**Hand-over after customer visit: wafer handling tweezers**

The customer supplies small device labs that move single 3 inch wafers by hand between bench, hot plate and rinse bath. The wafers are silicon or glass. General-purpose tweezers chip the rims and mark the fronts. They want wafer handling tweezers, held like a pen, that open by themselves and release the wafer when the hand relaxes. Volume is 3,000 a year.

What they need:
- Wafers to SEMI M1: 76.2 mm across, 0.38 mm thick, 22.2 mm flat, about 4 g. The tool must pick one up from a flat bench and hold it level by its rim.
- The wafer must sit at the same depth in the tool every time, without judging by eye.
- Touch the front only within 6 mm of the rim, and the back within 12 mm.
- At least 7 mm open at rest.
- No more than 2 N of pinch to close. At an ordinary 5 N pinch the wafer is secure, but pressed with no more than 2 N.
- A hard 70 N pinch must not leave the tool bent.
- With the tool's tip flat on the bench, the middle of the grip is at least 15 mm up, for gloved fingers.
- Under 18 g. At rest it must lie in their tray slot, 140 x 15 x 16 mm high.
- It meets deionised water, isopropanol, acetone, ultrasonic washing and wafers at up to 200 °C. Nothing may rust or flake, and liquid must run off the wafer end.
- Some wafers carry magnetic films, so a magnet must not attract the tool.

Our maker is a precision sheet-metal shop. At this volume we can pay for four small press tools at most, and a few minutes of hand truing per tool.

# The design

**What the wafer asks of the jaws**

The wafer weighs 0.04 N, but I may only hold it by the rim, and its centre lies 38 mm inside that rim. Held level, it wants to droop at the front and lift its rim. So the lower jaw must reach further in than the upper one, and the upper one must press behind that fulcrum.

Two equal flat jaws are the obvious choice. At 9 mm long they break the 6 mm limit on the front. At 6 mm they meet it, but if they close a degree out of parallel they touch only at their tips. The fulcrum and the press then coincide and the wafer droops. I choose unequal jaws: a paddle 9.4 mm long below, and short feet set back from its edge above.

A step behind the paddle stops the rim, which fixes the depth. The feet then land about 3.1 to 5.1 mm in from the rim. The paddle's flat begins 1.3 mm behind its edge, so the weight acts 30 mm ahead of the fulcrum and the feet's toes 3 mm behind it. The worst holding force is 0.04 × 30 / 3 = 0.4 N.

Both jaws are 12 mm wide. That steadies the wafer against rocking and stays inside the 15 mm slot. Against the round rim, the step's ends stand off by only 0.5 mm.

**Opening without a pivot**

A pinned pivot would need a separate spring, and its bore would hold liquid and rub off particles. I want the arms to be their own spring. One strip folded at the tail would do that, but a fold only 9 mm wide aims an arm 120 mm long: 0.05 mm of error across the fold becomes 0.7 mm at the jaws. Two arms joined at the tail can be lined up at both ends in a jig before they are fixed, so I take two.

Measuring x from the paddle's edge, the tool is 125 mm long, which leaves 15 mm of the slot for a fingertip. Each arm is set outward by 3.7° near x = 108 and bent back near x = 25, so the heads lie parallel. The feet then stand 8.4 mm off the paddle, measured square to it. Closing takes about 5° in all, 2.5° per arm.

An arm of one thickness fails either way. At 1.52 mm thick and 8 mm wide, fixed at x = 116 and pinched at x = 66, the middle of the ribs, it needs 4.35 × 6 × 200,000 × 2.34 / (50² × 283) = 17 N to move its jaw 4.35 mm. At 0.55 mm it closes easily, but 1.3 N at the feet then bends the 61 mm ahead of the fingers by 1.3 × 61³ / (3 × 200,000 × 0.11) = 4.5 mm. So the thickness must vary: a stiff grip of 1.52 mm and a spring leaf of 0.55 mm from x = 102 to 111, about 8 mm wide. Grips from 2 mm sheet would add over 3 g and pass the mass limit.

The leaf and its tapering ends bend like 18 mm of leaf, so closing takes 0.044 × 21,900 / (38 × 18) = 1.4 N. Of a 5 N pinch, 3.6 N is left over. With levers of 38 and 99 mm from the leaf's middle, 3.6 × 38 / 99 = 1.4 N reaches the wafer at most, and about 1.3 N once the arms flex. That is three times the holding force. Being 14 times as wide as it is thick, the leaf is some 200 times stiffer sideways, which keeps the feet over the paddle.

The ribs show the fingers where to pinch. Ribs from x = 48 to 88 would invite a 5 N pinch that presses the wafer with 2.3 N at their front and only 0.3 N at their rear, where closing alone takes 3.3 N. So they run only from x = 60 to 72. There closing takes at most 1.7 N, and 5 N presses the wafer with 1.1 to 1.7 N.

**Steel that springs and stays non-magnetic**

At 5 N the leaf's root at x = 111 carries 5 × 45 − 1.3 × 106 = 87 N·mm on a section modulus of 0.41 mm³, or 212 MPa. Annealed 316L may yield at 170 MPa and would take a set. Quench-hardening stainless is magnetic, and 304 turns magnetic as it is cold rolled. I use 316L rolled quarter hard, with a yield of at least 515 MPa, and never anneal it. It stays bare, so there is no coat to flake.

A spot weld softens its surroundings, so the tail thickens to 0.75 mm and the 4 mm nugget sits at x = 120. The softened ring ends at x = 116, 5 mm behind the leaf. Even if the leaves did not bear on each other at their roots, the moment at the nugget's front, x = 118, would be 113 N·mm on 0.84 mm³: 135 MPa, still under 170.

**The two wafer ends**

Both heads are 0.5 mm thick. The paddle tips up 14° toward its edge, so when it lies flat the handle climbs away from the bench. Its heel is coined to R0.2. The ordinary bend radius of 0.5 mm exceeds the wafer's thickness, and the rim would ride up it. The front edge is bowed and ground from above, 1.3 mm long, down to 0.07 mm, to pass under a wafer. The grind is at 18°, because the handle rises at 17.7° from the paddle and a flat wheel must clear it. Four slots of 1.7 x 5.6 mm drain the paddle.

The upper head drops 3.8 mm overall, so that only the feet touch the front. Three gaps of 1.8 mm part it into four fingers 1.65 mm wide, and liquid runs out between them. The feet tip up 17.5°, 3.5° more than the paddle, because I estimate that a working pinch turns the jaws 3.5° toward each other. The fingers pass about 2 mm ahead of the step.

**Making 3,000 pairs with three press tools**

Stamping the outlines would use up the tool budget, so a laser cuts them from 1.52 mm sheet, with the slots and finger gaps. The arms stay in a frame while one milling set-up thins head, leaf and tail and cuts the bevels and 13 grip grooves. This asks that all milled relief be on the outer face and that the inner face be flat. One press tool sets the spring bends in both arms, and each jaw has its own. Apart from the coined heel, the jaw bends have inside radii of one thickness. They run across the grain. The paddle's edge is ground after bending, and the arms are then tumbled to a satin finish. Nothing is bought in but sheet.

For assembly, the wafer faces are stoned and the arms washed. The paddle arm goes into a jig, ribs down, and the finger arm on top, located at head and tail. The tail is spot welded and dressed flush. A hard pinch settles the leaves, then the opening and feet are trued by hand on a gauge and a wafer shim. The pair is cleaned and passivated.

**Check against the brief**

- Same depth every time: met, by the step.
- Contact with the wafer: met, 5.1 mm from the rim on the front and 9.4 mm on the back.
- Opening: met, 8.4 mm.
- Closing force: met by calculation on the ribs, 1.4 N at their middle and at most 1.7 N. As the force grows with the cube of the leaf's thickness, this holds only if milling leaves no more than 0.58 mm there. Missed behind x = 77, 5 mm behind the ribs, where it passes 2 N.
- Press on the wafer at 5 N: met by calculation on the ribs, 1.1 to 1.7 N, with 0.4 N needed to hold it level. Missed well off the ribs: ahead of x = 54 it passes 2 N, and behind x = 85 it falls below 0.4 N. A trial must show that gloved fingers centre their pinch on the 12 mm of ribs, and that closing there stays under 2 N. If fingers stray, both grips need finger stops at the ends of the ribs.
- Pick-up from a flat bench: to be tested with the ground edge.
- Hard 70 N pinch: to be tested. The grips should meet at about 20 N and spare the leaves. I estimate at most 465 MPa in the leaf and 425 MPa in the neck, wherever from x = 48 to 88 it lands, against 515, which is a thin margin. The softened tail relies on the leaves bearing on each other at x = 111. Then only about 0.6 of the leaf's 465 × 0.41 = 191 N·mm reaches the nugget's front, which makes about 140 MPa, under 170. Without that support it would yield, so the test must look for a set there too, and the tail must be thickened if it takes one.
- Grip height over the bench: met, 17.2 mm at its middle.
- Mass: met, about 15 g.
- Tray slot: met, 125 x 12 x 14 mm at rest.
- Liquids, 200 °C, rust and flaking: met by bare 316L.
- Ultrasonic washing: to be tested, for wear where the leaves bear on each other and for cracks at the weld.
- Magnetism: met by the sheet; to be tested at the weld, where melted 316L can turn faintly magnetic.
- Drainage: not shown. The slots and gaps let liquid through, but water can cling in openings this narrow. If a dip test finds any left, they must be widened.
- Tooling: met, three press tools. Hand truing time is to be tested.

Some weak spots stay open, and the customer must still be asked whether the labs can work with them. A 70 N pinch may press a wafer with about 8 N, or 10 N if it lands ahead of the ribs, at x = 48, since the grips meet only at about 20 N. A drop on the jaws can bend them. The wedge ahead of the weld holds liquid and needs a careful rinse. Hydrofluoric and hydrochloric acid are barred, and the tool is not static dissipative. The upper head stands about 4 mm above the wafer even when shut, and more when open, so the tool does not suit closely stacked wafers. The spring bends rest on a springback estimate and need a tool try-out, and first samples need a look for cracks at the coined heel.

design.py (build123d, millimetres) builds the pieces and their assembly, and ends with product, the parts list, where each made piece names the folder of its shop programs. Its other words: bodies: what moves as one, the first standing still; joins: how the copies of a body hold; joints: a tree, each at 0 in the pose drawn; stops: copies that meet at the end of a range; order: each copy with the way it comes from, and how far; show: about six seconds of the product at work; stands: false if it is held, hung or bolted down; flexes: a piece that bends as the hinge; yearly: how many are made in a year; spec: the ratings, loads, sizes and flows of such a product.

FILE: design.py
"""Wafer tweezers for 3 inch wafers: two 316L arms, spot welded at the tail."""
from collections import namedtuple
from math import cos, radians, sin, tan

from build123d import *


MATERIAL = "stainless steel 316L"  # rolled quarter hard (ASTM A666, yield 515 MPa or more)

# x runs from the paddle's edge to the tail; the tails meet on z = 0.
LENGTH = 125
JAW_W = 12
SHOULDER_X = 13
CREST_X = 33.5  # the shank thins from here to the head
HIP_X = 88  # the grip thins from here to the spring leaf
LEAF_X = 102
ROOT_X = 111  # the leaves bear on each other here, and thicken toward the weld

SPREAD = 3.7  # degrees of spring set in each arm; under a hard pinch the grips meet and spare leaves and necks
SET_X, SET_R = 108, 80  # the bend that opens the arm; both bends are short enough to take a lasting set
BOW_X, BOW_R = 25, 150  # the bend back, so that the heads lie parallel

WELD_X, WELD_D = 120, 4  # the spot weld's nugget, dressed flush
WELD_HEAT = 2  # the ring that the weld softens
LAND_X = WELD_X - WELD_D / 2 - WELD_HEAT  # all softened metal lies in the thick tail behind here

GRIP_T = 1.52  # 16 gauge sheet, as rolled
TAIL_T = 0.75  # thicker than the leaf, to carry the weld
LEAF_T = 0.55
JAW_T = 0.5
EDGE_BEVEL = 0.7

GROOVES = 13  # the same on the paddle arm's underside
GROOVE_X = 60  # the ribs keep the pinch where it closes the jaws easily and presses the wafer gently
GROOVE_PITCH = 1
GROOVE_DEPTH = 0.3

# Outline, as (x, half width)
NECK = (23.5, 1.45)
SHANK = (48, 3.5)
HIP = (HIP_X, 4.2)
TAIL = (WELD_X, 4.6)
CORNER_R = 0.8  # shoulders and paddle

BEND_R = JAW_T
WALL_LEAN = 12
Jaw = namedtuple("Jaw", "side toe_x length tilt drop")
# The step stops the rim of a SEMI M1 3 inch wafer (76.2 x 0.38); in a working pinch, feet and paddle lie parallel.
PADDLE = Jaw(side=-1, toe_x=0, length=9.4, tilt=14, drop=2.3)
FEET = Jaw(side=1, toe_x=4.3, length=2.5, tilt=17.5, drop=3.8)  # tipped up 3.5 more to lie flat on the wafer

STOP_R = 0.2  # coined into the paddle's heel, so that the rim lies flat against the step
PADDLE_BOW = 0.7
EDGE_R = JAW_W ** 2 / (8 * PADDLE_BOW) + PADDLE_BOW / 2
LEAD_IN = (1.3, 0.43)  # long, deep, on the upper face: the edge passes under a rim that lies flat
SLOTS = 4
SLOT_L, SLOT_W, SLOT_PITCH = 5.6, 1.7, 2.8
SLOT_X = 5.4  # middle, from the paddle's edge

FINGERS = 4
GAP_W = 1.8
GAP_H = 1.4  # above the feet
FINGER_PITCH = (JAW_W + GAP_W) / FINGERS
FINGER_W = FINGER_PITCH - GAP_W
TOE_BEVEL = 0.2  # upper edge and corners

FLEX_X = 104  # middle of the leaf's bending
CLOSE = 5.04  # degrees, both leaves together, until the feet meet the paddle

SLOPE = tan(radians(SPREAD))
HEAD_Z = (SET_X - BOW_X) * SLOPE
JOINT_Z = HEAD_Z + PADDLE.drop
THUMB_X = GROOVE_X + (GROOVES - 1) * GROOVE_PITCH / 2  # middle of the ribs
THUMB_Z = JOINT_Z + (SET_X - THUMB_X) * SLOPE + GRIP_T


def above(x, lift):
    """The point at x, seen from the side, that lies lift above the straight runs of an arm's inner face."""
    return x, min(max(SET_X - x, 0) * SLOPE, HEAD_Z) + lift


def spine(lift, end=LENGTH + 1):
    """An arm's inner face seen from the side, raised by lift, from the tail to the shoulders."""
    with BuildLine() as face:
        FilletPolyline([above(x, lift) for x in (end, SET_X, BOW_X, SHOULDER_X)], radius=(SET_R, BOW_R))
    return face.wire()


def outline(front_x):
    """An arm seen from above, cut square at front_x."""
    with BuildSketch() as plan:
        with BuildLine():
            shank = Line(NECK, SHANK)
            shoulder = TangentArc(NECK, (SHOULDER_X, JAW_W / 2), tangent=-(shank % 0))
            Line(shoulder @ 1, (front_x, JAW_W / 2))
            grip = TangentArc(SHANK, HIP, tangent=shank % 1)
            waist = TangentArc(HIP, TAIL, tangent=grip % 1)
            mirror(about=Plane.XZ)
            TangentArc(TAIL, (TAIL[0], -TAIL[1]), tangent=waist % 1)
            Line((front_x, JAW_W / 2), (front_x, -JAW_W / 2))
        make_face()
    return plan.sketch


def band(thickness, end=LENGTH + 1):
    """An arm of one thickness, seen from the side."""
    inner, outer = spine(0, end), spine(thickness, end)
    with BuildSketch() as side:
        with BuildLine():
            add([inner, outer])
            for x in (end, SHOULDER_X):
                Line(above(x, 0), above(x, thickness))
        make_face()
    return side.sketch


def reliefs(end=LENGTH + 1):
    """Where the outer face falls away from the grip, seen from the side."""
    bow_t = JAW_T + (GRIP_T - JAW_T) * (BOW_X - SHOULDER_X) / (CREST_X - SHOULDER_X)
    with BuildSketch() as side:
        with BuildLine():  # spring leaf and tail
            leaf = FilletPolyline([above(x, LEAF_T) for x in (ROOT_X, SET_X, LEAF_X)], radius=SET_R)
            ramp = TangentArc(leaf @ 1, above(HIP_X, GRIP_T), tangent=leaf % 1)
            Polyline(ramp @ 1, (end, HEAD_Z), (end, TAIL_T), (LAND_X, TAIL_T), leaf @ 0)
        make_face()
        with BuildLine():  # taper to the head
            taper = FilletPolyline(above(SHOULDER_X, JAW_T), above(BOW_X, bow_t), above(CREST_X, GRIP_T), radius=BOW_R)
            Polyline(taper @ 1, taper @ 0 + (0, HEAD_Z), taper @ 0)
        make_face()
    return side.sketch


def handle():
    """Tail to shoulders, alike in both arms, with the bevelled face up and as yet without ribs."""
    plan, side, thinned = outline(0), band(GRIP_T), reliefs()
    with BuildPart() as arm:
        extrude(Plane.XZ * side, amount=JAW_W, both=True)
        extrude(plan, amount=JAW_W, both=True, mode=Mode.INTERSECT)

        back = [face for face in arm.faces() if face.normal_at().Z > 0.9]
        chamfer([edge for face in back for edge in face.edges() if abs(edge.center().Y) > 1], EDGE_BEVEL)
        extrude(Plane.XZ * thinned, amount=JAW_W, both=True, mode=Mode.SUBTRACT)
    return arm.part


def sole_plane(jaw):
    """The upper face of the paddle or feet: origin at the toe, x toward the heel."""
    head_top = jaw.side * (HEAD_Z + JAW_T / 2) + JAW_T / 2
    bend_z = head_top - jaw.drop + JAW_T + BEND_R
    toe_z = bend_z - BEND_R * cos(radians(jaw.tilt)) + (jaw.length - BEND_R) * sin(radians(jaw.tilt))
    return Plane(Location((jaw.toe_x, 0, toe_z), (0, jaw.tilt, 0)))


def jaw_line(jaw, extra=0):
    """The middle of a jaw's metal seen from the side: toe, heel, knee, shoulder."""
    radius, head_z = BEND_R + JAW_T / 2, jaw.side * (HEAD_Z + JAW_T / 2)
    heel_at = jaw.length - BEND_R + radius * tan(radians(90 - WALL_LEAN + jaw.tilt) / 2)
    toe, heel = (sole_plane(jaw).from_local_coords((x, 0, -JAW_T / 2)) for x in (-extra, heel_at))
    knee_x = heel.X + (head_z - heel.Z) * tan(radians(WALL_LEAN))
    with BuildLine() as middle:
        FilletPolyline((toe.X, toe.Z), (heel.X, heel.Z), (knee_x, head_z), (SHOULDER_X, head_z), radius=radius)
    return middle.line


def rim_stop():
    """The nose of the punch that coins the paddle's heel, seen from the side."""
    sole, wall = sole_plane(PADDLE), Vector(0, 0, 1).rotate(Axis.Y, WALL_LEAN)
    leg = BEND_R * tan(radians(90 - WALL_LEAN + PADDLE.tilt) / 2)
    corner = sole.from_local_coords((PADDLE.length - BEND_R + leg, 0, 0))
    with BuildSketch() as nose:
        with BuildLine():
            points = (corner - sole.x_dir * leg, corner, corner + wall * leg)
            tip = FilletPolyline([(point.X, point.Z) for point in points], radius=STOP_R)
            Line(tip @ 1, tip @ 0)
        make_face()
    return nose.sketch


def jaw_side(jaw, extra=0):
    """A head and its jaw, seen from the side."""
    metal = trace(jaw_line(jaw, extra), line_width=JAW_T)
    return metal - rim_stop() if jaw is PADDLE else metal


def paddle_cuts():
    """What is cut out of the square paddle: the corners ahead of its bowed edge, and the drain slots."""
    with BuildSketch() as blade:
        with BuildLine():
            bow = ThreePointArc((PADDLE_BOW, JAW_W / 2), (0, 0), (PADDLE_BOW, -JAW_W / 2))
            Polyline(bow @ 1, (SLOT_X, -JAW_W / 2), (SLOT_X, JAW_W / 2), bow @ 0)
        make_face()
        fillet(blade.vertices().group_by(Axis.X)[0], CORNER_R)
    with BuildSketch() as cuts:
        Rectangle(SLOT_X, 2 * JAW_W)
        add(blade.sketch, mode=Mode.SUBTRACT)
        with Locations((SLOT_X, 0)), GridLocations(0, SLOT_PITCH, 1, SLOTS):
            SlotOverall(SLOT_L, SLOT_W)
    return cuts.sketch


def finger_gaps(play=0):
    """The room between the fingers, through the feet and the wall behind them."""
    sole = sole_plane(FEET)
    with BuildPart() as gaps:
        with BuildSketch(Plane(sole.origin, x_dir=sole.y_dir, z_dir=sole.x_dir)):
            with GridLocations(FINGER_PITCH, 0, FINGERS - 1, 1):
                SlotOverall(2 * GAP_H - play, GAP_W - play, rotation=90)
        extrude(amount=FEET.length + 2 * JAW_T, both=True)
    return gaps.part


def toe_corners():
    """What is cut off both corners of each toe."""
    with BuildSketch() as cuts:
        with GridLocations(0, FINGER_PITCH, 1, FINGERS), GridLocations(0, FINGER_W, 1, 2):
            RegularPolygon(TOE_BEVEL, 4)
    return cuts.sketch


def plain_arm(jaw):
    """A ribbed handle with its head and a square jaw."""
    body, side = handle(), jaw_side(jaw)
    outward = Plane.XZ.rotated((0 if jaw.side > 0 else 180, 0, 0))
    with BuildPart() as arm:
        add(body if jaw.side > 0 else body.mirror(Plane.XY))
        extrude(Plane.XZ * side, amount=JAW_W / 2, both=True)
        fillet(arm.edges().filter_by(Axis.Z).sort_by_distance((SHOULDER_X, 0, 0))[:2], CORNER_R)

        with BuildSketch(outward):  # V grooves between the ribs
            with Locations(Location(above(GROOVE_X, GRIP_T), -SPREAD)):
                with GridLocations(GROOVE_PITCH, 0, GROOVES, 1, align=Align.MIN):
                    RegularPolygon(GROOVE_DEPTH, 4)
        extrude(amount=JAW_W, both=True, mode=Mode.SUBTRACT)
    return arm.part


def make_finger_arm():
    body, sole, gaps, corners = plain_arm(FEET), sole_plane(FEET), finger_gaps(), toe_corners()
    with BuildPart() as arm:
        add(body)
        chamfer(arm.edges().sort_by_distance(sole.origin)[0], TOE_BEVEL)
        add(gaps, mode=Mode.SUBTRACT)
        extrude(sole * corners, amount=2 * JAW_T, both=True, mode=Mode.SUBTRACT)
    return arm.part


def make_paddle_arm():
    body, sole, cuts = plain_arm(PADDLE), sole_plane(PADDLE), paddle_cuts()
    long, deep = LEAD_IN
    with BuildPart() as arm:
        add(body)
        extrude(sole * cuts, amount=2 * JAW_T, both=True, mode=Mode.SUBTRACT)

        with BuildSketch(Plane(sole.origin, x_dir=sole.x_dir, z_dir=-sole.y_dir)):  # the lead-in follows the bow
            Polygon((-long, -2 * deep), (2 * long, deep), (-long, deep), align=None)
        revolve(axis=Axis(sole.from_local_coords((EDGE_R, 0, 0)), sole.z_dir), mode=Mode.SUBTRACT)
    return arm.part


if __name__ == "__main__":
    assembly = Compound(children=[
        Location((0, 0, JOINT_Z)) * make_paddle_arm(),  # Paddle arm-1
        Location((0, 0, JOINT_Z)) * make_finger_arm(),  # Finger arm-1
    ])

product = {
    "name": "Wafer handling tweezers",
    "yearly": 3000,
    "pieces": {
        "Paddle arm": {"folder": "paddle_arm", "material": MATERIAL, "finish": "satin stainless steel"},
        "Finger arm": {"folder": "finger_arm", "material": MATERIAL, "finish": "satin stainless steel"},
    },
    "bodies": {"paddle": ["Paddle arm-1"], "fingers": ["Finger arm-1"]},
    "joins": [["Finger arm-1", "Paddle arm-1", "weld"]],  # a spot weld at WELD_X, well behind the leaves
    # There is no pivot: both leaves bend, each by half the angle, and spring back
    "joints": [{"name": "squeeze", "type": "hinge", "on": "paddle", "moves": "fingers", "flexes": "Finger arm-1",
                "at": [FLEX_X, 0, JOINT_Z], "axis": [0, -1, 0], "range": [0, CLOSE]}],
    "stops": [{"joint": "squeeze", "at": CLOSE, "between": ["Finger arm-1", "Paddle arm-1"]}],
    # The wafer faces are stoned smooth, and a jig lines up both heads and tails for the weld. The pair is then pinched
    # hard to settle the leaves, and opening and jaws are trued by hand on a gauge and a wafer shim
    "order": [{"put": ["Paddle arm-1"]}, {"put": ["Finger arm-1"], "from": [0, 0, 1], "travel": 20}],
    "show": [{"move": {"squeeze": CLOSE}, "seconds": 1.5}, {"move": {"squeeze": 0}, "seconds": 1.5}] * 2,
    "stands": False,  # held in the hand
    "spec": {
        "size": [LENGTH, JAW_W, None],
        "grams": 15,
        "wafer": 76.2,
        "mates": [["Paddle arm-1", "paddle and rim stop for a 3 inch wafer"], ["Finger arm-1", "feet on a 3 inch wafer"]],
        "wetted": ["Paddle arm-1", "Finger arm-1"],
        "meets": ["deionised water", "isopropanol", "acetone"],
        "range_c": [20, 200],
        # A working pinch: 1.4 N shut the jaws, and the rest presses the wafer with 1.3 N.
        "loads": [{"joint": "squeeze", "newtons": 5, "way": [0, 0, -1], "at": [THUMB_X, 0, THUMB_Z]}],
    },
}
